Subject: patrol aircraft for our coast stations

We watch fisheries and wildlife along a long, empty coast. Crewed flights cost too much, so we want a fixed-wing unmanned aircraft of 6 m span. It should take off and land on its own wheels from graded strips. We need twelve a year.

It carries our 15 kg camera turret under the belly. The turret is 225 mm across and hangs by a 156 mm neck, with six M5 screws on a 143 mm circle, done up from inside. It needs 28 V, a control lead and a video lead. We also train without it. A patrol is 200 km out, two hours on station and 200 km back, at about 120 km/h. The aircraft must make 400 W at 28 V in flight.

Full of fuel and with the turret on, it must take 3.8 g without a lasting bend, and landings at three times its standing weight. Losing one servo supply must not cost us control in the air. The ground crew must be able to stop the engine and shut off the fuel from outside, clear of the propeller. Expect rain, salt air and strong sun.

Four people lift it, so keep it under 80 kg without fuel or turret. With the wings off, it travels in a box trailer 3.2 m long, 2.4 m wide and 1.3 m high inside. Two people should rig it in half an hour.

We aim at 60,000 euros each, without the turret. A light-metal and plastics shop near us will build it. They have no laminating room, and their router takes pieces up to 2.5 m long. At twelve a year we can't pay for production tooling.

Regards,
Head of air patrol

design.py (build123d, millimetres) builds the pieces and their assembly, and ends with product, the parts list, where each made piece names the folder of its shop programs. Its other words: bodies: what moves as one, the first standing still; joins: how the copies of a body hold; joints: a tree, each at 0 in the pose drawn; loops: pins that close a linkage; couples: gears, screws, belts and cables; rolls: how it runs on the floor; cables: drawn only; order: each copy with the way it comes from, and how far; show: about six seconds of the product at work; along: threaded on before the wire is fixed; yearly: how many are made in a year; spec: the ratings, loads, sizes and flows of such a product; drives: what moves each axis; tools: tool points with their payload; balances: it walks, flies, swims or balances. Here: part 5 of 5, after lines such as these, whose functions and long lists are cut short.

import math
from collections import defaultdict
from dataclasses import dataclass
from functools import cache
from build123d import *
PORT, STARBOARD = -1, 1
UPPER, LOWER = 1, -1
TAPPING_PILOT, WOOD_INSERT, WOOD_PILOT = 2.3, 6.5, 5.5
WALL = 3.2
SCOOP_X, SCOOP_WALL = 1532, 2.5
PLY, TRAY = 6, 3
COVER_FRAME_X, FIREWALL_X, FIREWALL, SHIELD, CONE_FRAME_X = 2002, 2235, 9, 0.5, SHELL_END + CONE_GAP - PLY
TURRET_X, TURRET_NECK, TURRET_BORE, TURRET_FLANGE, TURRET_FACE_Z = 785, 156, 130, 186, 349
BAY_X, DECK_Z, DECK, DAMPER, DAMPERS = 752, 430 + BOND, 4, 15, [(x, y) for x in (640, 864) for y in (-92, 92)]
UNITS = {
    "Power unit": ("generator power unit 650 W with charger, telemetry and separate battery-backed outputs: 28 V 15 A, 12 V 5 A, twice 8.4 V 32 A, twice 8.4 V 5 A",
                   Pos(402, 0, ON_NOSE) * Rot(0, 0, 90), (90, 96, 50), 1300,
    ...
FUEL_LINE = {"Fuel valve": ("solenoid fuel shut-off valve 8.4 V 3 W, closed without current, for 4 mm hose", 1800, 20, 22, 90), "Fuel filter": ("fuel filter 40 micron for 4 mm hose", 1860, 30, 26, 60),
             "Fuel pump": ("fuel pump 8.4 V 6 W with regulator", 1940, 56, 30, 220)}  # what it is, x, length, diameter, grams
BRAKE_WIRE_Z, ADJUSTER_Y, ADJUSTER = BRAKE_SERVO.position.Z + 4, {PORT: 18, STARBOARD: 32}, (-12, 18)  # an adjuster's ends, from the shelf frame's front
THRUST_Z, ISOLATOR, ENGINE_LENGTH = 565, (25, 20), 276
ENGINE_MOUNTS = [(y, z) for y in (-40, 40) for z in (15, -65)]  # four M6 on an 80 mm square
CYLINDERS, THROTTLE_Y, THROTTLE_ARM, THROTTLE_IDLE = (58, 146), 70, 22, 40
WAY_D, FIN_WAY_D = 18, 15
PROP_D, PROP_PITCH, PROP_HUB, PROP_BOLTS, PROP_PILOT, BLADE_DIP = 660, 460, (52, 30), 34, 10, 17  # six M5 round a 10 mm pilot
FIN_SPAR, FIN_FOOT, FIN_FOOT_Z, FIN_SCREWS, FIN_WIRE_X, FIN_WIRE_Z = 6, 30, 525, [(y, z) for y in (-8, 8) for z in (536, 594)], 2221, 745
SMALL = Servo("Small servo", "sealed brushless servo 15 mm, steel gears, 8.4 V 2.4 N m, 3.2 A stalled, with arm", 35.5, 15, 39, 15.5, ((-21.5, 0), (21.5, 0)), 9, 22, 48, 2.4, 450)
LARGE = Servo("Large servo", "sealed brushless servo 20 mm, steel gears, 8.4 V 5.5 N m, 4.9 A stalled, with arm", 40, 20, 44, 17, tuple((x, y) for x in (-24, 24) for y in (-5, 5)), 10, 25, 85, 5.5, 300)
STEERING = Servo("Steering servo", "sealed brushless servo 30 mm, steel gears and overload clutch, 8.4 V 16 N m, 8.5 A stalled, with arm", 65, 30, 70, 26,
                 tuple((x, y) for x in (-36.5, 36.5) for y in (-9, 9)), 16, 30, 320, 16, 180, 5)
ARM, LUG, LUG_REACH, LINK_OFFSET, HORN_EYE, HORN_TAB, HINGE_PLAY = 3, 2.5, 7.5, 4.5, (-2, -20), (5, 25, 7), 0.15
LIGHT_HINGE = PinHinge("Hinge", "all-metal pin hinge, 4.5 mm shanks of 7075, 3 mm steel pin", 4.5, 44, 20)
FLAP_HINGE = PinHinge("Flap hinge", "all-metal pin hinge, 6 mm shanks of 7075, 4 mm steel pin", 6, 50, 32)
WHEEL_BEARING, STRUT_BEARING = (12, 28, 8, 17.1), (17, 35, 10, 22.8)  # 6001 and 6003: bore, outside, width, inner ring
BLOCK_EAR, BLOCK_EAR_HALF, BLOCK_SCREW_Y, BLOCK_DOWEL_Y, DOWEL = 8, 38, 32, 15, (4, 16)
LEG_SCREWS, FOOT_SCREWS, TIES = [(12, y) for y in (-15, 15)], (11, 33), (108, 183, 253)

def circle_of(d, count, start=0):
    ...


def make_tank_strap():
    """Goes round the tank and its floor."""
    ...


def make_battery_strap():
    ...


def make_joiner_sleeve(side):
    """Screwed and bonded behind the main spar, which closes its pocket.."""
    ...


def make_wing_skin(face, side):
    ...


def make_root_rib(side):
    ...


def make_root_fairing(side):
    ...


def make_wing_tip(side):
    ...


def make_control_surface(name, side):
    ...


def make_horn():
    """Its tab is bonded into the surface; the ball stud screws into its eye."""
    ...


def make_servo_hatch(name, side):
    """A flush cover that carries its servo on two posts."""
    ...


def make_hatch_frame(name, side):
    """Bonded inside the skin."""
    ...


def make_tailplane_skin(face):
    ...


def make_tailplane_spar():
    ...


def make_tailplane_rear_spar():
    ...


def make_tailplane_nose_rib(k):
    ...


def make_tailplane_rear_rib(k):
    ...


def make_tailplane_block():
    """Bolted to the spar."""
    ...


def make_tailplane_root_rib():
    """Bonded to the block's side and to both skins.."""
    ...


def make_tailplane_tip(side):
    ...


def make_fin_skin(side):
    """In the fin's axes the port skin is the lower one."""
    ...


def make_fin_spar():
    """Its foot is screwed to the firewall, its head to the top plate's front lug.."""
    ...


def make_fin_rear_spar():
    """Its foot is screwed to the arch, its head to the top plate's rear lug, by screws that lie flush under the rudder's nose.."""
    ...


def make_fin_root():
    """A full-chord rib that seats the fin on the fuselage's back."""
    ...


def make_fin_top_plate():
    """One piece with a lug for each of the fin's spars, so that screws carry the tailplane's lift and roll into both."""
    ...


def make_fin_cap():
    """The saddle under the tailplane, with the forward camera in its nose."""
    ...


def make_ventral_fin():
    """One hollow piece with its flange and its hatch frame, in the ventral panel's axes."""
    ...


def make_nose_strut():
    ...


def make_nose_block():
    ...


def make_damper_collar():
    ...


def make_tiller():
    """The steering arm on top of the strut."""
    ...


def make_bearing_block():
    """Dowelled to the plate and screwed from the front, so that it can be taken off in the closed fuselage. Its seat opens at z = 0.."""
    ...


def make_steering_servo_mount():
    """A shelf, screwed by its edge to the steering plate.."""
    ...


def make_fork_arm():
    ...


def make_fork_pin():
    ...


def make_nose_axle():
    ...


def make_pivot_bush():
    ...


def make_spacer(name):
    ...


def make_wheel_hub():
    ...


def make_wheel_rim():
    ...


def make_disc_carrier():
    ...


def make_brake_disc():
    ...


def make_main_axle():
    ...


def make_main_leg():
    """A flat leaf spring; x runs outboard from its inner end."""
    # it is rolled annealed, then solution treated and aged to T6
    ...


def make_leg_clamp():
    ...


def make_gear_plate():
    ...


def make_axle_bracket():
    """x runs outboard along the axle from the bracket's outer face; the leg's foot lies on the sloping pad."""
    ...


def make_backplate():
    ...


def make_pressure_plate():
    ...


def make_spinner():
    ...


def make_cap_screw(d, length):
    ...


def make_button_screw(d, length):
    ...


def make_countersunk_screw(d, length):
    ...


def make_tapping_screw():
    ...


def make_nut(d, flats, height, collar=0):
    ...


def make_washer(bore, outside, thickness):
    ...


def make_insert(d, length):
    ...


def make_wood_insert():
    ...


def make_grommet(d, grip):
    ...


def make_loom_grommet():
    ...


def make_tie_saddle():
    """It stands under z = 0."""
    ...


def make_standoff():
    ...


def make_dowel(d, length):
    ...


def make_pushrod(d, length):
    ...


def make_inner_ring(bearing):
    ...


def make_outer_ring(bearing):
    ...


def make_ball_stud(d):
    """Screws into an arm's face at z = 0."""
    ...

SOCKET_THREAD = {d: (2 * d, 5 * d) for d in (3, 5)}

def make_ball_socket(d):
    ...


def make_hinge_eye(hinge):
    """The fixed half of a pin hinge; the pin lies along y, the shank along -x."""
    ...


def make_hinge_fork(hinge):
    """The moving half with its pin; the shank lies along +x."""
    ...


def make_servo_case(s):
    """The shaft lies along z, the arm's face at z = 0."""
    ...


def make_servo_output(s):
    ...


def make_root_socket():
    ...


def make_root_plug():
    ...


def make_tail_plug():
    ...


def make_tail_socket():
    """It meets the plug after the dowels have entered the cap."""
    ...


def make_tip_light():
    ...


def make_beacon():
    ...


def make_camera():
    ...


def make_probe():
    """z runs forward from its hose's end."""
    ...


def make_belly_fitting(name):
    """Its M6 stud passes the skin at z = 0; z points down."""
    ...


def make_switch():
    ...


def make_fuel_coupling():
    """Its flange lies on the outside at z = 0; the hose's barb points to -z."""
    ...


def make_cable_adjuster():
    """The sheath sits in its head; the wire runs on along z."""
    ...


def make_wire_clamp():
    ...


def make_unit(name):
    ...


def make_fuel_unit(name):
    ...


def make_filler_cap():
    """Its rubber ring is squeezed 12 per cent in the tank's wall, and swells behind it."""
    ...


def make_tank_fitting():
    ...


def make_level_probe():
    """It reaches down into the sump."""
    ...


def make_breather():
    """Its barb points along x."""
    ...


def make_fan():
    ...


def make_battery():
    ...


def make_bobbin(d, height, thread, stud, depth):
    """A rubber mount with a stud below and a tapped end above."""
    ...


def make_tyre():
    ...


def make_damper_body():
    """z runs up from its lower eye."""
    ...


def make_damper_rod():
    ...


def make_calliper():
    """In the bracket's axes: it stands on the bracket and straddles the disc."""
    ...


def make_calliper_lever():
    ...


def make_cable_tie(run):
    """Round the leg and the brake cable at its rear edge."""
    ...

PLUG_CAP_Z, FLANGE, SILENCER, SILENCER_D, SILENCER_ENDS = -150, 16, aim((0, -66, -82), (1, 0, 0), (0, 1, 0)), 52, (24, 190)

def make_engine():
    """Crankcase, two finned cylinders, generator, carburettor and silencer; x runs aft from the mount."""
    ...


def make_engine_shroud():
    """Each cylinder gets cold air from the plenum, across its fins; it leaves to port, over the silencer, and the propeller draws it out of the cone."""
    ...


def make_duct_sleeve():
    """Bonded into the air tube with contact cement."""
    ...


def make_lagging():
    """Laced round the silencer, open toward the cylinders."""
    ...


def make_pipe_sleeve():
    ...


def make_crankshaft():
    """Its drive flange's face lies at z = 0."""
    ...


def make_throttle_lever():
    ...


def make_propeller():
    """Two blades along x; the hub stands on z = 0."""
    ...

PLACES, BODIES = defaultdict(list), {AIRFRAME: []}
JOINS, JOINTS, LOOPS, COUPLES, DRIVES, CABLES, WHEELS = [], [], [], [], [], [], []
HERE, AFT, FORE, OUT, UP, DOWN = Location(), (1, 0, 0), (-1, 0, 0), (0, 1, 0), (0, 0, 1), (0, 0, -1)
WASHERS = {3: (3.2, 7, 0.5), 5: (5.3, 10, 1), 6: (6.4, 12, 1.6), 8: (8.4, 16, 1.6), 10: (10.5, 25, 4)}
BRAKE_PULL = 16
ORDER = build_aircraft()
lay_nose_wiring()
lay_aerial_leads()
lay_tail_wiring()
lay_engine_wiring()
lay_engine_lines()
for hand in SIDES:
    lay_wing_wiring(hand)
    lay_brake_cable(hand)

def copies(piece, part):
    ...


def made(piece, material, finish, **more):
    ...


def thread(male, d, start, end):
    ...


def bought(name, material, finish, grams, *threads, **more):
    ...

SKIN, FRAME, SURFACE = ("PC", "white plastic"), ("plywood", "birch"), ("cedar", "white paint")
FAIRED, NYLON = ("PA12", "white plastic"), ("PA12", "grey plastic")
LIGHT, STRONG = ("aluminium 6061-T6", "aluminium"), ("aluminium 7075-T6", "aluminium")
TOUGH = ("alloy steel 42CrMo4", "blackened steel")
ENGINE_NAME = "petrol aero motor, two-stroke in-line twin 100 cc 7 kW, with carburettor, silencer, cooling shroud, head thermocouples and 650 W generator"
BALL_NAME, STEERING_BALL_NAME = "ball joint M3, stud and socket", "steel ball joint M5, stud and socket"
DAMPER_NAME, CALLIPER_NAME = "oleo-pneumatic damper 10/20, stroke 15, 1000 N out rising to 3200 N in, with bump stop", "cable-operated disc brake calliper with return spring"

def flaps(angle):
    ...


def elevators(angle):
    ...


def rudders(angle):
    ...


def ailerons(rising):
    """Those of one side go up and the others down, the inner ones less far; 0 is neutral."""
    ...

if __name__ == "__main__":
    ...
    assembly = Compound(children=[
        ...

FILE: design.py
        *copies("Port root fairing", make_root_fairing(PORT)),  # Port root fairing
        *copies("Port wing tip", make_wing_tip(PORT)),  # Port wing tip
        *copies("Port tailplane tip", make_tailplane_tip(PORT)),  # Port tailplane tip
        *copies("Port fin skin", make_fin_skin(PORT)),  # Port fin skin
        *copies("Starboard upper wing skin", make_wing_skin(UPPER, STARBOARD)),  # Starboard upper wing skin
        *copies("Starboard lower wing skin", make_wing_skin(LOWER, STARBOARD)),  # Starboard lower wing skin
        *copies("Starboard joiner sleeve", make_joiner_sleeve(STARBOARD)),  # Starboard joiner sleeve
        *copies("Starboard root rib", make_root_rib(STARBOARD)),  # Starboard root rib
        *copies("Starboard root fairing", make_root_fairing(STARBOARD)),  # Starboard root fairing
        *copies("Starboard wing tip", make_wing_tip(STARBOARD)),  # Starboard wing tip
        *copies("Starboard tailplane tip", make_tailplane_tip(STARBOARD)),  # Starboard tailplane tip
        *copies("Starboard fin skin", make_fin_skin(STARBOARD)),  # Starboard fin skin
        *copies("Upper tailplane skin", make_tailplane_skin(UPPER)),  # Upper tailplane skin
        *copies("Lower tailplane skin", make_tailplane_skin(LOWER)),  # Lower tailplane skin
        *copies("Tailplane spar", make_tailplane_spar()),  # Tailplane spar
        *copies("Fin spar", make_fin_spar()),  # Fin spar
        *copies("Fin top plate", make_fin_top_plate()),  # Fin top plate
        *copies("Tailplane rear spar", make_tailplane_rear_spar()),  # Tailplane rear spar
        *copies("Fin rear spar", make_fin_rear_spar()),  # Fin rear spar
        *copies("Tailplane nose rib 1", make_tailplane_nose_rib(0)),  # Tailplane nose rib 1
        *copies("Tailplane rear rib 1", make_tailplane_rear_rib(0)),  # Tailplane rear rib 1
        *copies("Tailplane nose rib 2", make_tailplane_nose_rib(1)),  # Tailplane nose rib 2
        *copies("Tailplane rear rib 2", make_tailplane_rear_rib(1)),  # Tailplane rear rib 2
        *copies("Tailplane block", make_tailplane_block()),  # Tailplane block
        *copies("Tailplane root rib", make_tailplane_root_rib()),  # Tailplane root rib
        *copies("Steering servo mount", make_steering_servo_mount()),  # Steering servo mount
        *copies("Fin root", make_fin_root()),  # Fin root
        *copies("Fin cap", make_fin_cap()),  # Fin cap
        *copies("Ventral fin", make_ventral_fin()),  # Ventral fin
        *copies("Port flap", make_control_surface("flap", PORT)),  # Port flap
        *copies("Port flap hatch", make_servo_hatch("flap", PORT)),  # Port flap hatch
        *copies("Port flap hatch frame", make_hatch_frame("flap", PORT)),  # Port flap hatch frame
        *copies("Starboard flap", make_control_surface("flap", STARBOARD)),  # Starboard flap
        *copies("Starboard flap hatch", make_servo_hatch("flap", STARBOARD)),  # Starboard flap hatch
        *copies("Starboard flap hatch frame", make_hatch_frame("flap", STARBOARD)),  # Starboard flap hatch frame
        *copies("Port inner aileron", make_control_surface("inner aileron", PORT)),  # Port inner aileron
        *copies("Port inner aileron hatch", make_servo_hatch("inner aileron", PORT)),  # Port inner aileron hatch
        *copies("Port inner aileron hatch frame", make_hatch_frame("inner aileron", PORT)),  # Port inner aileron hatch frame
        *copies("Starboard inner aileron", make_control_surface("inner aileron", STARBOARD)),  # Starboard inner aileron
        *copies("Starboard inner aileron hatch", make_servo_hatch("inner aileron", STARBOARD)),  # Starboard inner aileron hatch
        *copies("Starboard inner aileron hatch frame", make_hatch_frame("inner aileron", STARBOARD)),  # Starboard inner aileron hatch frame
        *copies("Port outer aileron", make_control_surface("outer aileron", PORT)),  # Port outer aileron
        *copies("Port outer aileron hatch", make_servo_hatch("outer aileron", PORT)),  # Port outer aileron hatch
        *copies("Port outer aileron hatch frame", make_hatch_frame("outer aileron", PORT)),  # Port outer aileron hatch frame
        *copies("Starboard outer aileron", make_control_surface("outer aileron", STARBOARD)),  # Starboard outer aileron
        *copies("Starboard outer aileron hatch", make_servo_hatch("outer aileron", STARBOARD)),  # Starboard outer aileron hatch
        *copies("Starboard outer aileron hatch frame", make_hatch_frame("outer aileron", STARBOARD)),  # Starboard outer aileron hatch frame
        *copies("Port elevator", make_control_surface("elevator", PORT)),  # Port elevator
        *copies("Port elevator hatch", make_servo_hatch("elevator", PORT)),  # Port elevator hatch
        *copies("Port elevator hatch frame", make_hatch_frame("elevator", PORT)),  # Port elevator hatch frame
        *copies("Starboard elevator", make_control_surface("elevator", STARBOARD)),  # Starboard elevator
        *copies("Starboard elevator hatch", make_servo_hatch("elevator", STARBOARD)),  # Starboard elevator hatch
        *copies("Starboard elevator hatch frame", make_hatch_frame("elevator", STARBOARD)),  # Starboard elevator hatch frame
        *copies("Rudder", make_control_surface("rudder", PORT)),  # Rudder
        *copies("Rudder hatch", make_servo_hatch("rudder", PORT)),  # Rudder hatch
        *copies("Rudder hatch frame", make_hatch_frame("rudder", PORT)),  # Rudder hatch frame
        *copies("Ventral rudder", make_control_surface("ventral rudder", STARBOARD)),  # Ventral rudder
        *copies("Ventral rudder hatch", make_servo_hatch("ventral rudder", STARBOARD)),  # Ventral rudder hatch
        *copies("Horn", make_horn()),  # Horn
        *copies("Nose block", make_nose_block()),  # Nose block
        *copies("Damper collar", make_damper_collar()),  # Damper collar
        *copies("Tiller", make_tiller()),  # Tiller
        *copies("Bearing block", make_bearing_block()),  # Bearing block
        *copies("Wheel hub", make_wheel_hub()),  # Wheel hub
        *copies("Wheel rim", make_wheel_rim()),  # Wheel rim
        *copies("Disc carrier", make_disc_carrier()),  # Disc carrier
        *copies("Backplate", make_backplate()),  # Backplate
        *copies("Pressure plate", make_pressure_plate()),  # Pressure plate
        *copies("Nose strut", make_nose_strut()),  # Nose strut
        *copies("Fork arm", make_fork_arm()),  # Fork arm
        *copies("Gear plate", make_gear_plate()),  # Gear plate
        *copies("Leg clamp", make_leg_clamp()),  # Leg clamp
        *copies("Fork pin", make_fork_pin()),  # Fork pin
        *copies("Nose axle", make_nose_axle()),  # Nose axle
        *copies("Main axle", make_main_axle()),  # Main axle
        *copies("Pivot bush", make_pivot_bush()),  # Pivot bush
        *copies("Damper spacer", make_spacer("Damper spacer")),  # Damper spacer
        *copies("Wheel spacer", make_spacer("Wheel spacer")),  # Wheel spacer
        *copies("Bearing spacer", make_spacer("Bearing spacer")),  # Bearing spacer
        *copies("Tiller spacer", make_spacer("Tiller spacer")),  # Tiller spacer
        *copies("Strut spacer", make_spacer("Strut spacer")),  # Strut spacer
        *copies("Tail spacer", make_spacer("Tail spacer")),  # Tail spacer
        *copies("Brake disc", make_brake_disc()),  # Brake disc
        *copies("Main leg", make_main_leg()),  # Main leg
        *copies("Axle bracket", make_axle_bracket()),  # Axle bracket
        *copies("Spinner", make_spinner()),  # Spinner
        *copies("Button screw M3x8", make_button_screw(3, 8)),  # Button screw M3x8
        *copies("Button screw M4x10", make_button_screw(4, 10)),  # Button screw M4x10
        *copies("Button screw M5x12", make_button_screw(5, 12)),  # Button screw M5x12
        *copies("Button screw M6x20", make_button_screw(6, 20)),  # Button screw M6x20
        *copies("Countersunk screw M4x16", make_countersunk_screw(4, 16)),  # Countersunk screw M4x16
        *copies("Pin 4x16", make_dowel(*DOWEL)),  # Pin 4x16
        *copies("Pin 5x30", make_dowel(5, 30)),  # Pin 5x30
        *copies("Pin 8x20", make_dowel(8, 20)),  # Pin 8x20
        *copies("Pushrod 45", make_pushrod(3, 45)),  # Pushrod 45
        *copies("Pushrod 50", make_pushrod(3, 50)),  # Pushrod 50
        *copies("Pushrod 65", make_pushrod(3, 65)),  # Pushrod 65
        *copies("Pushrod 70", make_pushrod(3, 70)),  # Pushrod 70
        *copies("Steering rod", make_pushrod(5, 45)),  # Steering rod
        *copies("Screw M3x10", make_cap_screw(3, 10)),  # Screw M3x10
        *copies("Screw M3x20", make_cap_screw(3, 20)),  # Screw M3x20
        *copies("Screw M3x6", make_cap_screw(3, 6)),  # Screw M3x6
        *copies("Screw M4x10", make_cap_screw(4, 10)),  # Screw M4x10
        *copies("Screw M4x16", make_cap_screw(4, 16)),  # Screw M4x16
        *copies("Screw M4x20", make_cap_screw(4, 20)),  # Screw M4x20
        *copies("Screw M4x40", make_cap_screw(4, 40)),  # Screw M4x40
        *copies("Screw M5x10", make_cap_screw(5, 10)),  # Screw M5x10
        *copies("Screw M5x16", make_cap_screw(5, 16)),  # Screw M5x16
        *copies("Screw M5x20", make_cap_screw(5, 20)),  # Screw M5x20
        *copies("Screw M5x40", make_cap_screw(5, 40)),  # Screw M5x40
        *copies("Screw M5x50", make_cap_screw(5, 50)),  # Screw M5x50
        *copies("Screw M6x16", make_cap_screw(6, 16)),  # Screw M6x16
        *copies("Screw M6x20", make_cap_screw(6, 20)),  # Screw M6x20
        *copies("Screw M6x25", make_cap_screw(6, 25)),  # Screw M6x25
        *copies("Screw M6x30", make_cap_screw(6, 30)),  # Screw M6x30
        *copies("Screw M6x45", make_cap_screw(6, 45)),  # Screw M6x45
        *copies("Screw M6x80", make_cap_screw(6, 80)),  # Screw M6x80
        *copies("Washer M3", make_washer(*WASHERS[3])),  # Washer M3
        *copies("Washer M5", make_washer(*WASHERS[5])),  # Washer M5
        *copies("Washer M6", make_washer(*WASHERS[6])),  # Washer M6
        *copies("Washer M8", make_washer(*WASHERS[8])),  # Washer M8
        *copies("Washer M10", make_washer(*WASHERS[10])),  # Washer M10
        *copies("Tapping screw", make_tapping_screw()),  # Tapping screw
        *copies("Insert M3", make_insert(3, 4)),  # Insert M3
        *copies("Insert M5", make_insert(5, 8)),  # Insert M5
        *copies("Standoff", make_standoff()),  # Standoff
        *copies("Lock nut M3", make_nut(3, 5.5, 2.4, 1.6)),  # Lock nut M3
        *copies("Lock nut M5", make_nut(5, 8, 4.7, 1.5)),  # Lock nut M5
        *copies("Thin nut M3", make_nut(3, 5.5, 1.5)),  # Thin nut M3
        *copies("Thin nut M5", make_nut(5, 8, 2.5)),  # Thin nut M5
        *copies("Thin nut M6", make_nut(6, 10, 3)),  # Thin nut M6
        *copies("Thin nut M8", make_nut(8, 13, 4)),  # Thin nut M8
        *copies("Lock nut M6", make_nut(6, 10, 5.2, 1.8)),  # Lock nut M6
        *copies("Lock nut M10", make_nut(10, 16, 8.4, 3)),  # Lock nut M10
        *copies("Wheel bearing inner ring", make_inner_ring(WHEEL_BEARING)),  # Wheel bearing inner ring
        *copies("Wheel bearing outer ring", make_outer_ring(WHEEL_BEARING)),  # Wheel bearing outer ring
        *copies("Strut bearing inner ring", make_inner_ring(STRUT_BEARING)),  # Strut bearing inner ring
        *copies("Strut bearing outer ring", make_outer_ring(STRUT_BEARING)),  # Strut bearing outer ring
        *copies("Fuel coupling", make_fuel_coupling()),  # Fuel coupling
        *copies("Cable adjuster", make_cable_adjuster()),  # Cable adjuster
        *copies("Wire clamp", make_wire_clamp()),  # Wire clamp
        *copies("Tailpipe lagging", make_pipe_sleeve()),  # Tailpipe lagging
        *copies("Loom grommet", make_loom_grommet()),  # Loom grommet
        *copies("Tie saddle", make_tie_saddle()),  # Tie saddle
        *copies("Silencer lagging", make_lagging()),  # Silencer lagging
        *copies("Master switch", make_switch()),  # Master switch
        *copies("Stop switch", make_switch()),  # Stop switch
        *copies("Wood insert", make_wood_insert()),  # Wood insert
        *copies("Firewall grommet", make_grommet(WAY_D, FIREWALL + SHIELD)),  # Firewall grommet
        *copies("Plate grommet", make_grommet(FIN_WAY_D, FIN_SPAR)),  # Plate grommet
        *copies("Hinge eye", make_hinge_eye(LIGHT_HINGE)),  # Hinge eye
        *copies("Hinge fork", make_hinge_fork(LIGHT_HINGE)),  # Hinge fork
        *copies("Flap hinge eye", make_hinge_eye(FLAP_HINGE)),  # Flap hinge eye
        *copies("Flap hinge fork", make_hinge_fork(FLAP_HINGE)),  # Flap hinge fork
        *copies("Ball stud", make_ball_stud(3)),  # Ball stud
        *copies("Ball socket", make_ball_socket(3)),  # Ball socket
        *copies("Steering ball stud", make_ball_stud(5)),  # Steering ball stud
        *copies("Steering ball socket", make_ball_socket(5)),  # Steering ball socket
        *copies("Small servo case", make_servo_case(SMALL)),  # Small servo case
        *copies("Small servo arm", make_servo_output(SMALL)),  # Small servo arm
        *copies("Large servo case", make_servo_case(LARGE)),  # Large servo case
        *copies("Large servo arm", make_servo_output(LARGE)),  # Large servo arm
        *copies("Steering servo case", make_servo_case(STEERING)),  # Steering servo case
        *copies("Steering servo arm", make_servo_output(STEERING)),  # Steering servo arm
        *copies("Wing socket", make_root_socket()),  # Wing socket
        *copies("Wing plug", make_root_plug()),  # Wing plug
        *copies("Tail plug", make_tail_plug()),  # Tail plug
        *copies("Tail socket", make_tail_socket()),  # Tail socket
        *copies("Port tip light", make_tip_light()),  # Port tip light
        *copies("Starboard tip light", make_tip_light()),  # Starboard tip light
        *copies("Beacon", make_beacon()),  # Beacon
        *copies("Camera", make_camera()),  # Camera
        *copies("Air data probe", make_probe()),  # Air data probe
        *copies("Crank aerial", make_belly_fitting("Crank aerial")),  # Crank aerial
        *copies("Whip aerial", make_belly_fitting("Whip aerial")),  # Whip aerial
        *copies("Blade aerial", make_belly_fitting("Blade aerial")),  # Blade aerial
        *copies("Video aerial", make_belly_fitting("Video aerial")),  # Video aerial
        *copies("Height sensor", make_belly_fitting("Height sensor")),  # Height sensor
        *copies("Vent nipple", make_belly_fitting("Vent nipple")),  # Vent nipple
        *copies("Power unit", make_unit("Power unit")),  # Power unit
        *copies("Autopilot", make_unit("Autopilot")),  # Autopilot
        *copies("GNSS receiver", make_unit("GNSS receiver")),  # GNSS receiver
        *copies("Command radio", make_unit("Command radio")),  # Command radio
        *copies("Video radio", make_unit("Video radio")),  # Video radio
        *copies("Payload socket", make_unit("Payload socket")),  # Payload socket
        *copies("Ignition unit", make_unit("Ignition unit")),  # Ignition unit
        *copies("Engine controller", make_unit("Engine controller")),  # Engine controller
        *copies("Tail junction", make_unit("Tail junction")),  # Tail junction
        *copies("Fuel valve", make_fuel_unit("Fuel valve")),  # Fuel valve
        *copies("Fuel filter", make_fuel_unit("Fuel filter")),  # Fuel filter
        *copies("Fuel pump", make_fuel_unit("Fuel pump")),  # Fuel pump
        *copies("Filler cap", make_filler_cap()),  # Filler cap
        *copies("Tank inlet", make_tank_fitting()),  # Tank inlet
        *copies("Breather valve", make_breather()),  # Breather valve
        *copies("Tank outlet", make_tank_fitting()),  # Tank outlet
        *copies("Fuel level probe", make_level_probe()),  # Fuel level probe
        *copies("Tank strap", make_tank_strap()),  # Tank strap
        *copies("Battery strap", make_battery_strap()),  # Battery strap
        *copies("Battery", make_battery()),  # Battery
        *copies("Fan", make_fan()),  # Fan
        *copies("Engine isolator", make_bobbin(*ISOLATOR, 6, 8, 10)),  # Engine isolator
        *copies("Tray damper", make_bobbin(DAMPER, DAMPER, 4, 6, 8)),  # Tray damper
        *copies("Tyre", make_tyre()),  # Tyre
        *copies("Damper body", make_damper_body()),  # Damper body
        *copies("Damper rod", make_damper_rod()),  # Damper rod
        *copies("Calliper", make_calliper()),  # Calliper
        *copies("Calliper lever", make_calliper_lever()),  # Calliper lever
        *copies("Cable tie 1", make_cable_tie(TIES[0])),  # Cable tie 1
        *copies("Cable tie 2", make_cable_tie(TIES[1])),  # Cable tie 2
        *copies("Cable tie 3", make_cable_tie(TIES[2])),  # Cable tie 3
        *copies("Engine", make_engine()),  # Engine
        *copies("Engine shroud", make_engine_shroud()),  # Engine shroud
        *copies("Duct sleeve", make_duct_sleeve()),  # Duct sleeve
        *copies("Crankshaft", make_crankshaft()),  # Crankshaft
        *copies("Throttle lever", make_throttle_lever()),  # Throttle lever
        *copies("Propeller", make_propeller()),  # Propeller
    ])

product = {
    "name": "MA80 fixed-wing reconnaissance drone",
    "yearly": 12,
    "pieces": {
        "Port fuselage half": made("Port fuselage half", *SKIN),
        "Starboard fuselage half": made("Starboard fuselage half", *SKIN),
        "Nose cover": made("Nose cover", *SKIN),
        "Centre cover": made("Centre cover", *FAIRED),
        "Rear cover": made("Rear cover", *SKIN),
        "Port nose rail": made("Port nose rail", *SKIN),

        "Port centre rail": made("Port centre rail", *SKIN),
        "Port rear rail": made("Port rear rail", *SKIN),
        "Starboard nose rail": made("Starboard nose rail", *SKIN),
        "Starboard centre rail": made("Starboard centre rail", *SKIN),
        "Starboard rear rail": made("Starboard rear rail", *SKIN),
        "Port cover tab": made("Port cover tab", *NYLON),
        "Starboard cover tab": made("Starboard cover tab", *NYLON),
        "Scoop": made("Scoop", *FAIRED),
        "Tail cone": made("Tail cone", *FAIRED),
        "Engine hatch": made("Engine hatch", *FAIRED),
        "Engine hatch frame": made("Engine hatch frame", *NYLON),
        "Nose frame": made("Nose frame", *FRAME),
        "Battery frame": made("Battery frame", *FRAME),
        "Payload front frame": made("Payload front frame", *FRAME),
        "Payload rear frame": made("Payload rear frame", *FRAME),
        "Tank frame": made("Tank frame", *FRAME),
        "Wing front frame": made("Wing front frame", *FRAME),
        "Wing rear frame": made("Wing rear frame", *FRAME),
        "Gear front frame": made("Gear front frame", *LIGHT),
        "Gear rear frame": made("Gear rear frame", *LIGHT),
        "Shelf frame": made("Shelf frame", *FRAME),
        "Cover frame": made("Cover frame", *FRAME),
        "Firewall": made("Firewall", *FRAME),
        "Fin arch": made("Fin arch", *FRAME),
        "Cone frame": made("Cone frame", *FRAME),
        "Steering plate": made("Steering plate", *STRONG),
        "Nose web": made("Nose web", *LIGHT),
        "Trim weight": made("Trim weight", *("mild steel S235", "zinc steel")),
        "Heat shield": made("Heat shield", *("stainless steel 304", "stainless steel")),
        "Keel block": made("Keel block", *NYLON),
        "Keel strip 1": made("Keel strip 1", *SKIN),
        "Keel strip 2": made("Keel strip 2", *SKIN),
        "Keel strip 3": made("Keel strip 3", *SKIN),
        "Keel strip 4": made("Keel strip 4", *SKIN),
        "Keel strip 5": made("Keel strip 5", *SKIN),
        "Keel strip 6": made("Keel strip 6", *SKIN),
        "Keel strip 7": made("Keel strip 7", *SKIN),
        "Air elbow": made("Air elbow", *NYLON),
        "Fan duct": made("Fan duct", *NYLON),
        "Battery floor": made("Battery floor", *LIGHT),
        "Payload floor": made("Payload floor", *LIGHT),
        "Deck": made("Deck", *LIGHT),
        "Avionics tray": made("Avionics tray", *LIGHT),
        "Shelf": made("Shelf", *LIGHT),
        "Tank floor": made("Tank floor", *LIGHT),
        "Blanking plate": made("Blanking plate", *LIGHT),
        "Turret ring": made("Turret ring", *LIGHT),
        "Air tube": made("Air tube", *LIGHT),
        "Carry-through box": made("Carry-through box", *LIGHT),
        "Distribution board": made("Distribution board", *("FR4", "green")),
        "Tank": made("Tank", *("HDPE", "natural plastic")),
        "Wing joiner": made("Wing joiner", *STRONG),
        "Drag bar": made("Drag bar", *STRONG),
        "Drag lug": made("Drag lug", *LIGHT),
        "Main spar": made("Main spar", *STRONG),
        "Rear spar": made("Rear spar", *FRAME),
        "Nose rib 1": made("Nose rib 1", *FRAME),
        "Rear rib 1": made("Rear rib 1", *FRAME),
        "Nose rib 2": made("Nose rib 2", *FRAME),
        "Rear rib 2": made("Rear rib 2", *FRAME),
        "Nose rib 3": made("Nose rib 3", *FRAME),
        "Rear rib 3": made("Rear rib 3", *FRAME),
        "Nose rib 4": made("Nose rib 4", *FRAME),
        "Rear rib 4": made("Rear rib 4", *FRAME),
        "Nose rib 5": made("Nose rib 5", *FRAME),
        "Rear rib 5": made("Rear rib 5", *FRAME),
        "Nose rib 6": made("Nose rib 6", *FRAME),
        "Rear rib 6": made("Rear rib 6", *FRAME),
        "Port upper wing skin": made("Port upper wing skin", *SKIN),
        "Port lower wing skin": made("Port lower wing skin", *SKIN),
        "Port joiner sleeve": made("Port joiner sleeve", *LIGHT),
        "Port root rib": made("Port root rib", *FAIRED),
        "Port root fairing": made("Port root fairing", *FAIRED),
        "Port wing tip": made("Port wing tip", *FAIRED),
        "Port tailplane tip": made("Port tailplane tip", *FAIRED),
        "Port fin skin": made("Port fin skin", *SKIN),
        "Starboard upper wing skin": made("Starboard upper wing skin", *SKIN),
        "Starboard lower wing skin": made("Starboard lower wing skin", *SKIN),
        "Starboard joiner sleeve": made("Starboard joiner sleeve", *LIGHT),
        "Starboard root rib": made("Starboard root rib", *FAIRED),
        "Starboard root fairing": made("Starboard root fairing", *FAIRED),
        "Starboard wing tip": made("Starboard wing tip", *FAIRED),
        "Starboard tailplane tip": made("Starboard tailplane tip", *FAIRED),
        "Starboard fin skin": made("Starboard fin skin", *SKIN),
        "Upper tailplane skin": made("Upper tailplane skin", *SKIN),
        "Lower tailplane skin": made("Lower tailplane skin", *SKIN),
        "Tailplane spar": made("Tailplane spar", *STRONG),
        "Fin spar": made("Fin spar", *STRONG),
        "Fin top plate": made("Fin top plate", *STRONG),
        "Tailplane rear spar": made("Tailplane rear spar", *FRAME),
        "Fin rear spar": made("Fin rear spar", *STRONG),
        "Tailplane nose rib 1": made("Tailplane nose rib 1", *FRAME),
        "Tailplane rear rib 1": made("Tailplane rear rib 1", *FRAME),
        "Tailplane nose rib 2": made("Tailplane nose rib 2", *FRAME),
        "Tailplane rear rib 2": made("Tailplane rear rib 2", *FRAME),
        "Tailplane block": made("Tailplane block", *LIGHT),
        "Tailplane root rib": made("Tailplane root rib", *FRAME),
        "Steering servo mount": made("Steering servo mount", *LIGHT),
        "Fin root": made("Fin root", *SURFACE),
        "Fin cap": made("Fin cap", *FAIRED),
        "Ventral fin": made("Ventral fin", *FAIRED),
        "Port flap": made("Port flap", *SURFACE),
        "Port flap hatch": made("Port flap hatch", *FAIRED),
        "Port flap hatch frame": made("Port flap hatch frame", *NYLON),
        "Starboard flap": made("Starboard flap", *SURFACE),
        "Starboard flap hatch": made("Starboard flap hatch", *FAIRED),
        "Starboard flap hatch frame": made("Starboard flap hatch frame", *NYLON),
        "Port inner aileron": made("Port inner aileron", *SURFACE),
        "Port inner aileron hatch": made("Port inner aileron hatch", *FAIRED),
        "Port inner aileron hatch frame": made("Port inner aileron hatch frame", *NYLON),
        "Starboard inner aileron": made("Starboard inner aileron", *SURFACE),
        "Starboard inner aileron hatch": made("Starboard inner aileron hatch", *FAIRED),
        "Starboard inner aileron hatch frame": made("Starboard inner aileron hatch frame", *NYLON),
        "Port outer aileron": made("Port outer aileron", *SURFACE),
        "Port outer aileron hatch": made("Port outer aileron hatch", *FAIRED),
        "Port outer aileron hatch frame": made("Port outer aileron hatch frame", *NYLON),
        "Starboard outer aileron": made("Starboard outer aileron", *SURFACE),
        "Starboard outer aileron hatch": made("Starboard outer aileron hatch", *FAIRED),
        "Starboard outer aileron hatch frame": made("Starboard outer aileron hatch frame", *NYLON),
        "Port elevator": made("Port elevator", *SURFACE),
        "Port elevator hatch": made("Port elevator hatch", *FAIRED),
        "Port elevator hatch frame": made("Port elevator hatch frame", *NYLON),
        "Starboard elevator": made("Starboard elevator", *SURFACE),
        "Starboard elevator hatch": made("Starboard elevator hatch", *FAIRED),
        "Starboard elevator hatch frame": made("Starboard elevator hatch frame", *NYLON),
        "Rudder": made("Rudder", *SURFACE),
        "Rudder hatch": made("Rudder hatch", *FAIRED),
        "Rudder hatch frame": made("Rudder hatch frame", *NYLON),
        "Ventral rudder": made("Ventral rudder", *SURFACE),
        "Ventral rudder hatch": made("Ventral rudder hatch", *FAIRED),
        "Horn": made("Horn", *LIGHT),
        "Nose block": made("Nose block", *LIGHT),
        "Damper collar": made("Damper collar", *LIGHT),
        "Tiller": made("Tiller", *LIGHT),
        "Bearing block": made("Bearing block", *LIGHT),
        "Wheel hub": made("Wheel hub", *LIGHT),
        "Wheel rim": made("Wheel rim", *LIGHT),
        "Disc carrier": made("Disc carrier", *LIGHT),
        "Backplate": made("Backplate", *LIGHT),
        "Pressure plate": made("Pressure plate", *LIGHT),
        "Nose strut": made("Nose strut", *TOUGH),
        "Fork arm": made("Fork arm", *STRONG),
        "Gear plate": made("Gear plate", *STRONG),
        "Leg clamp": made("Leg clamp", *STRONG),
        "Fork pin": made("Fork pin", *TOUGH),
        "Nose axle": made("Nose axle", *TOUGH),
        "Main axle": made("Main axle", *TOUGH),
        "Pivot bush": made("Pivot bush", *("phosphor bronze", "bronze")),
        "Damper spacer": made("Damper spacer", *LIGHT),
        "Wheel spacer": made("Wheel spacer", *LIGHT),
        "Bearing spacer": made("Bearing spacer", *LIGHT),
        "Tiller spacer": made("Tiller spacer", *LIGHT),
        "Strut spacer": made("Strut spacer", *LIGHT),
        "Tail spacer": made("Tail spacer", *LIGHT),
        "Brake disc": made("Brake disc", *("stainless steel 420", "stainless steel")),
        "Main leg": made("Main leg", *("aluminium 7075-T6", "white paint")),
        "Axle bracket": made("Axle bracket", *("aluminium 7075-T6", "black anodised aluminium")),
        "Spinner": made("Spinner", *("PA12", "#2b3346 paint")),
        "Button screw M3x8": {"bought": "ISO7380 M3x8"},
        "Button screw M4x10": {"bought": "ISO7380 M4x10"},
        "Button screw M5x12": {"bought": "ISO7380 M5x12"},
        "Button screw M6x20": {"bought": "ISO7380 M6x20"},
        "Countersunk screw M4x16": {"bought": "ISO10642 M4x16"},
        "Pin 4x16": {"bought": "ISO2338 4x16"},
        "Pin 5x30": {"bought": "ISO2338 5x30"},
        "Pin 8x20": {"bought": "ISO2338 8x20"},
        "Pushrod 45": {"bought": "ROD M3x45"},
        "Pushrod 50": {"bought": "ROD M3x50"},
        "Pushrod 65": {"bought": "ROD M3x65"},
        "Pushrod 70": {"bought": "ROD M3x70"},
        "Steering rod": {"bought": "ROD M5x45"},
        "Screw M3x10": {"bought": "ISO4762 M3x10"},
        "Screw M3x20": {"bought": "ISO4762 M3x20"},
        "Screw M3x6": {"bought": "ISO4762 M3x6"},
        "Screw M4x10": {"bought": "ISO4762 M4x10"},
        "Screw M4x16": {"bought": "ISO4762 M4x16"},
        "Screw M4x20": {"bought": "ISO4762 M4x20"},
        "Screw M4x40": {"bought": "ISO4762 M4x40"},
        "Screw M5x10": {"bought": "ISO4762 M5x10"},
        "Screw M5x16": {"bought": "ISO4762 M5x16"},
        "Screw M5x20": {"bought": "ISO4762 M5x20"},
        "Screw M5x40": {"bought": "ISO4762 M5x40"},
        "Screw M5x50": {"bought": "ISO4762 M5x50"},
        "Screw M6x16": {"bought": "ISO4762 M6x16"},
        "Screw M6x20": {"bought": "ISO4762 M6x20"},
        "Screw M6x25": {"bought": "ISO4762 M6x25"},
        "Screw M6x30": {"bought": "ISO4762 M6x30"},
        "Screw M6x45": {"bought": "ISO4762 M6x45"},
        "Screw M6x80": {"bought": "ISO4762 M6x80"},
        "Washer M3": {"bought": "ISO7089 M3"},
        "Washer M5": {"bought": "ISO7089 M5"},
        "Washer M6": {"bought": "ISO7089 M6"},
        "Washer M8": {"bought": "ISO7089 M8"},
        "Washer M10": bought("heavy washer DIN 7349 M10, 25 x 4", "steel", "steel", 12),
        "Tapping screw": {"bought": "TAPPING 2.9x9.5"},
        "Insert M3": {"bought": "INSERT M3x4"},
        "Insert M5": {"bought": "INSERT M5x8"},
        "Standoff": {"bought": "STANDOFF M3x10"},
        "Lock nut M3": {"bought": "ISO10511 M3"},
        "Lock nut M5": {"bought": "ISO7040 M5"},
        "Thin nut M3": {"bought": "ISO4035 M3"},
        "Thin nut M5": {"bought": "ISO4035 M5"},
        "Thin nut M6": {"bought": "ISO4035 M6"},
        "Thin nut M8": {"bought": "ISO4035 M8"},
        "Lock nut M6": {"bought": "ISO7040 M6"},
        "Lock nut M10": {"bought": "ISO7040 M10"},
        "Wheel bearing inner ring": {"bought": "BEARING 6001"},
        "Wheel bearing outer ring": {"bought": "BEARING 6001"},
        "Strut bearing inner ring": {"bought": "BEARING 6003"},
        "Strut bearing outer ring": {"bought": "BEARING 6003"},
        "Fuel coupling": bought("dry-break fuel coupling for 4 mm hose, M8 bulkhead", "brass", "steel", 9, thread(True, 8, (0, 0, 0), (0, 0, -14))),
        "Cable adjuster": bought("Bowden cable adjuster M6", "brass", "steel", 6, thread(True, 6, (0, 0, ADJUSTER[0] + 6), (0, 0, ADJUSTER[1]))),
        "Wire clamp": bought("swivel screw clamp for two 1.5 mm wires, M3 stud", "brass", "steel", 4, thread(True, 3, (0, 0, 0), (0, 0, -ARM))),
        "Tailpipe lagging": bought("basalt exhaust lagging 3 mm for 20 mm pipe, good to 750 C, with lacing wire", "basalt fabric", "#6b5d48 fabric", 9, flexible=True),
        "Loom grommet": bought("oval grommet for a 12 x 24 mm slot", "silicone", "black rubber", 1),
        "Tie saddle": bought("cable tie saddle, tapped M3", "aluminium", "aluminium", 2, thread(False, 3, (0, 0, 0), (0, 0, -6.5))),
        "Silencer lagging": bought("basalt exhaust lagging 3 mm, good to 750 C, with lacing wire", "basalt fabric", "#6b5d48 fabric", 45, flexible=True),
        "Master switch": bought("locking toggle switch 28 V 5 A with M6 bush", "plastic", "steel", 5, thread(True, 6, (0, 0, -WALL), (0, 0, 5))),
        "Stop switch": bought("locking toggle switch 28 V 5 A with M6 bush", "plastic", "steel", 5, thread(True, 6, (0, 0, -WALL), (0, 0, 5))),
        "Wood insert": bought("screw-in insert for wood M4 x 6", "brass", "brass", 1, thread(False, 4, (0, 0, 0), (0, 0, -PLY)), {"male": True, "d": WOOD_INSERT, "pitch": -1.5, "from": [0, 0, 0], "to": [0, 0, -PLY]}),
        "Firewall grommet": bought("grommet for an 18 mm hole", "silicone", "black rubber", 1.5),
        "Plate grommet": bought("grommet for a 15 mm hole", "silicone", "black rubber", 1),
        "Hinge eye": bought(LIGHT_HINGE.rating, *STRONG, 2),
        "Hinge fork": bought(LIGHT_HINGE.rating, *STRONG, 1.3),
        "Flap hinge eye": bought(FLAP_HINGE.rating, *STRONG, 4),
        "Flap hinge fork": bought(FLAP_HINGE.rating, *STRONG, 3.5),
        "Ball stud": bought(BALL_NAME, "steel", "steel", 1.5, thread(True, 3, (0, 0, 0), (0, 0, -ARM))),
        "Ball socket": bought(BALL_NAME, "PA6", "black plastic", 0.6, thread(False, 3, *((x, 0, 0) for x in reversed(SOCKET_THREAD[3])))),
        "Steering ball stud": bought(STEERING_BALL_NAME, "steel", "steel", 6, thread(True, 5, (0, 0, 0), (0, 0, -5))),
        "Steering ball socket": bought(STEERING_BALL_NAME, "steel", "steel", 9, thread(False, 5, *((x, 0, 0) for x in reversed(SOCKET_THREAD[5])))),
        "Small servo case": bought(SMALL.rating, "aluminium", "black anodised aluminium", SMALL.grams),
        "Small servo arm": bought(SMALL.rating, "aluminium", "aluminium", 4, thread(False, 3, (SMALL.arm, 0, 0), (SMALL.arm, 0, -ARM))),
        "Large servo case": bought(LARGE.rating, "aluminium", "black anodised aluminium", LARGE.grams),
        "Large servo arm": bought(LARGE.rating, "aluminium", "aluminium", 4, thread(False, 3, (LARGE.arm, 0, 0), (LARGE.arm, 0, -ARM))),
        "Steering servo case": bought(STEERING.rating, "aluminium", "black anodised aluminium", STEERING.grams),
        "Steering servo arm": bought(STEERING.rating, "aluminium", "aluminium", 14, thread(False, STEERING.thread, (STEERING.arm, 0, 0), (STEERING.arm, 0, -STEERING.thread))),
        "Wing socket": bought("keyed twelve-way blind-mate socket, 7.5 A a contact, insert floating 1 mm", "PA6", "black plastic", 16),
        "Wing plug": bought("keyed twelve-way blind-mate plug, 7.5 A a contact", "PA6", "black plastic", 16),
        "Tail plug": bought("keyed twelve-way blind-mate bulkhead plug, 5 A a contact", "PA6", "black plastic", 10),
        "Tail socket": bought("keyed twelve-way blind-mate socket, 5 A a contact, insert floating 1 mm", "PA6", "black plastic", 8),
        "Port tip light": bought("red LED navigation light 8.4 V 1 W", "PC", "#e8dcd8 plastic", 8),
        "Starboard tip light": bought("green LED navigation light 8.4 V 1 W", "PC", "#d8e8dc plastic", 8),
        "Beacon": bought("LED strobe beacon 8.4 V 2 W", "PC", "#dfe3e8 plastic", 16),
        "Camera": bought("forward video camera 8.4 V 1 W", "aluminium", "dark grey paint", 25),
        "Air data probe": bought("air pressure probe 6 mm for 3 mm hose", "stainless steel", "stainless steel", 14),
        "Crank aerial": bought("UHF command aerial, bent rod, M6 stud", "brass", "dark grey paint", 22, thread(True, 6, (0, 0, 0), (0, 0, -12))),
        "Whip aerial": bought("UHF whip aerial, M6 stud", "brass", "black plastic", 16, thread(True, 6, (0, 0, 0), (0, 0, -12))),
        "Blade aerial": bought("L-band stub aerial, M6 stud", "brass", "black plastic", 12, thread(True, 6, (0, 0, 0), (0, 0, -12))),
        "Video aerial": bought("S-band circular video aerial, M6 stud", "brass", "white plastic", 24, thread(True, 6, (0, 0, 0), (0, 0, -12))),
        "Height sensor": bought("radar height sensor 5 V 1 W, M6 stud", "brass", "white plastic", 8, thread(True, 6, (0, 0, 0), (0, 0, -12))),
        "Vent nipple": bought("hose nipple for a fuel vent, M6 stud", "brass", "steel", 4, thread(True, 6, (0, 0, 0), (0, 0, -12))),
        "Power unit": bought(UNITS["Power unit"][0], "aluminium", "dark grey paint", UNITS["Power unit"][3]),
        "Autopilot": bought(UNITS["Autopilot"][0], "aluminium", "dark grey paint", UNITS["Autopilot"][3]),
        "GNSS receiver": bought(UNITS["GNSS receiver"][0], "aluminium", "dark grey paint", UNITS["GNSS receiver"][3]),
        "Command radio": bought(UNITS["Command radio"][0], "aluminium", "dark grey paint", UNITS["Command radio"][3]),
        "Video radio": bought(UNITS["Video radio"][0], "aluminium", "dark grey paint", UNITS["Video radio"][3]),
        "Payload socket": bought(UNITS["Payload socket"][0], "aluminium", "dark grey paint", UNITS["Payload socket"][3]),
        "Ignition unit": bought(UNITS["Ignition unit"][0], "aluminium", "dark grey paint", UNITS["Ignition unit"][3]),
        "Engine controller": bought(UNITS["Engine controller"][0], "aluminium", "dark grey paint", UNITS["Engine controller"][3]),
        "Tail junction": bought(UNITS["Tail junction"][0], "aluminium", "dark grey paint", UNITS["Tail junction"][3]),
        "Fuel valve": bought(FUEL_LINE["Fuel valve"][0], "aluminium", "aluminium", FUEL_LINE["Fuel valve"][4]),
        "Fuel filter": bought(FUEL_LINE["Fuel filter"][0], "aluminium", "aluminium", FUEL_LINE["Fuel filter"][4]),
        "Fuel pump": bought(FUEL_LINE["Fuel pump"][0], "aluminium", "aluminium", FUEL_LINE["Fuel pump"][4]),
        "Filler cap": bought("expanding tank stopper 40 mm", "rubber NBR", "black rubber", 35),
        "Tank inlet": bought("push-in tank grommet 12 mm with hose barb", "rubber NBR", "black rubber", 4),
        "Breather valve": bought("push-in tank grommet 12 mm with breather valve", "rubber NBR", "black rubber", 4),
        "Tank outlet": bought("push-in tank grommet 12 mm with hose barb and weighted pick-up", "rubber NBR", "black rubber", 4),
        "Fuel level probe": bought("capacitive fuel level probe 200 mm, 5 V, in a push-in tank grommet 12 mm", "rubber NBR", "black rubber", 25),
        "Tank strap": bought("webbing strap 25 mm with cam buckle", "webbing", "black fabric", 45, flexible=True),
        "Battery strap": bought("hook-and-loop strap 25 mm", "webbing", "black fabric", 15, flexible=True),
        "Battery": bought("lithium battery 22.2 V 22 Ah, 6S5P 21700, with protection and thermistor", "plastic", "blue plastic", 2500),
        "Fan": bought("axial fan 60 x 15, 12 V 2 W, with finger guard", "PBT-GF30", "black plastic", 45),
        "Engine isolator": bought("silicone bobbin 25 x 20, M6 stud and M6 tapped", "silicone", "black rubber", 28, thread(True, 6, (0, 0, 0), (0, 0, -8)), thread(False, 6, (0, 0, 20), (0, 0, 10))),
        "Tray damper": bought("rubber bobbin 15 x 15, M4 stud and M4 tapped", "rubber NR", "black rubber", 7, thread(True, 4, (0, 0, 0), (0, 0, -6)), thread(False, 4, (0, 0, 15), (0, 0, 7))),
        "Tyre": bought("foam-filled tyre 6 x 2 in", "rubber", "black rubber", 330),
        "Damper body": bought(DAMPER_NAME, "steel", "black paint", 190),
        "Damper rod": bought(DAMPER_NAME, "steel", "chrome", 50),
        "Calliper": bought(CALLIPER_NAME, "aluminium", "black paint", 130),
        "Calliper lever": bought(CALLIPER_NAME, "steel", "black paint", 14),
        "Cable tie 1": bought("cable tie 4 x 200", "PA6", "white plastic", 1, flexible=True),
        "Cable tie 2": bought("cable tie 4 x 200", "PA6", "white plastic", 1, flexible=True),
        "Cable tie 3": bought("cable tie 4 x 200", "PA6", "white plastic", 1, flexible=True),
        "Engine": bought(ENGINE_NAME, "aluminium", "cast aluminium", 6000, *(thread(False, 6, (0, y, z), (8, y, z)) for y, z in ENGINE_MOUNTS)),
        "Engine shroud": bought(ENGINE_NAME, "aluminium", "aluminium", 190),
        "Duct sleeve": bought("flexible duct of neoprene-coated glass fabric, 75 mm bore, good to 150 C, cut to 36 mm", "rubber CR", "black rubber", 11),
        "Crankshaft": bought(ENGINE_NAME, "steel", "steel", 545, *(thread(False, 5, (x, y, 0), (x, y, -FLANGE)) for x, y in circle_of(PROP_BOLTS, 6))),
        "Throttle lever": bought(ENGINE_NAME, "steel", "steel", 9, thread(False, 3, (THROTTLE_ARM, 0, 0), (THROTTLE_ARM, 0, -ARM))),
        "Propeller": bought("two-blade pusher propeller 26 x 18 in", "beech", "beech", 210),
    },
    "bodies": BODIES,
    "joins": JOINS,
    "joints": JOINTS,
    "loops": LOOPS,
    "couples": COUPLES,
    "drives": DRIVES,
    "tools": [{"on": "Turret ring-1", "at": [TURRET_X, 0, TURRET_FACE_Z], "payload_kg": 15}],
    "balances": True,  # it flies
    "rolls": {"along": list(FORE), "wheels": WHEELS},
    # Supply: the engine's 650 W generator and the 22.2 V battery, which bears the peaks, feed the power unit. Each of its outputs has its own converter and current limit:
    #   28 V 15 A to the payload socket; 12 V 5 A to the two radios and the fan; 8.4 V 5 A to the autopilot (with the satellite receiver and the height sensor);
    #   8.4 V 5 A to the engine controller; and two servo rails of 8.4 V 32 A, one to each distribution board. No servo can pull down the autopilot or the ignition.
    # Each board gives every servo and light a fuse and a pair of wires of its own, and adds the autopilot's signals. Each servo holds its own driver and position sensor.
    # Stalled, a small servo draws 3.2 A (fuse 5 A), a large one 4.9 A (7.5 A) and the steering servo 8.5 A (10 A); lights and camera have 2 A fuses.
    # The boards are alike, so the throttle has the same 7.5 A fuse as the brake. It has one on each board, and a diode from each in the tail junction.
    #   Port board, 25 A with all stalled: port ailerons and tip light by the wing cable and root plug; port elevator, rudder, throttle and beacon by the port tail loom; steering.
    #   Starboard board, 31 A: the same of the starboard wing; both flaps, the port one by a link to the port wing's cable, so that they stop together;
    #   starboard elevator, ventral rudder, throttle, brake and camera by the starboard tail loom.
    #   Either rail alone keeps two ailerons, an elevator and a rudder. Elevators, beacon and camera are reached through the tail plug and its socket.
    # The master switch on the starboard side turns the power unit's outputs on and off. The unit reports the generator's and the battery's state to the autopilot.
    # The engine controller feeds the ignition, the fuel pump and the fuel valve through the outside stop switch and its own relays in series, so the crew or the autopilot
    # stops the engine and shuts off the fuel. It reports engine speed, both head temperatures and the fuel level to the autopilot.
    # The ignition unit reads the crank sensor and fires both plugs. The brake servo pulls both callipers by their cables.
    # The payload socket has a control lead from the autopilot, which points the turret, and a video lead to the video radio.
    # Fuel goes in at the side coupling and runs from the pick-up in the sump through valve, filter and pump to the carburettor; the tank breathes through the belly.
    # The two probes in the fin reach the autopilot's pressure sensors by a hose each.
    "cables": CABLES,
    "order": ORDER,
    "show": [
        {"move": {"propeller": 720, "throttle": 15, "brake": BRAKE_PULL, **flaps(-20), **ailerons(STARBOARD)}, "seconds": 1},
        {"move": {"propeller": 1440, **ailerons(PORT), **elevators(20)}, "seconds": 1},
        {"move": {"propeller": 2160, **ailerons(0), **elevators(-20), **rudders(25)}, "seconds": 1},
        {"move": {"propeller": 2880, **elevators(0), **rudders(-25)}, "seconds": 1},
        {"move": {"propeller": 3960, "throttle": 80, "brake": 0, **flaps(-5), **rudders(0)}, "seconds": 0.8},
        {"move": {"propeller": 7200, "roll": 1500, **elevators(-12)}, "seconds": 2, "steady": True},
    ],
    "spec": {"grams": 65000, "size": [None, 6000, None], "volts": 28, "watts": 400, "hot": {"Engine-1": 300},  # the silencer; the cylinders run at 160 and the crankcase at 80
             "loads": [{"on": "Turret ring-1", "newtons": 560}],  # 15 kg at 3.8 g
             "flows": [{"of": "air", "bar": 0.01, "in": [SCOOP_X + 10, 0, 655], "out": [2525, 0, 490], "bore": 30}]},
}
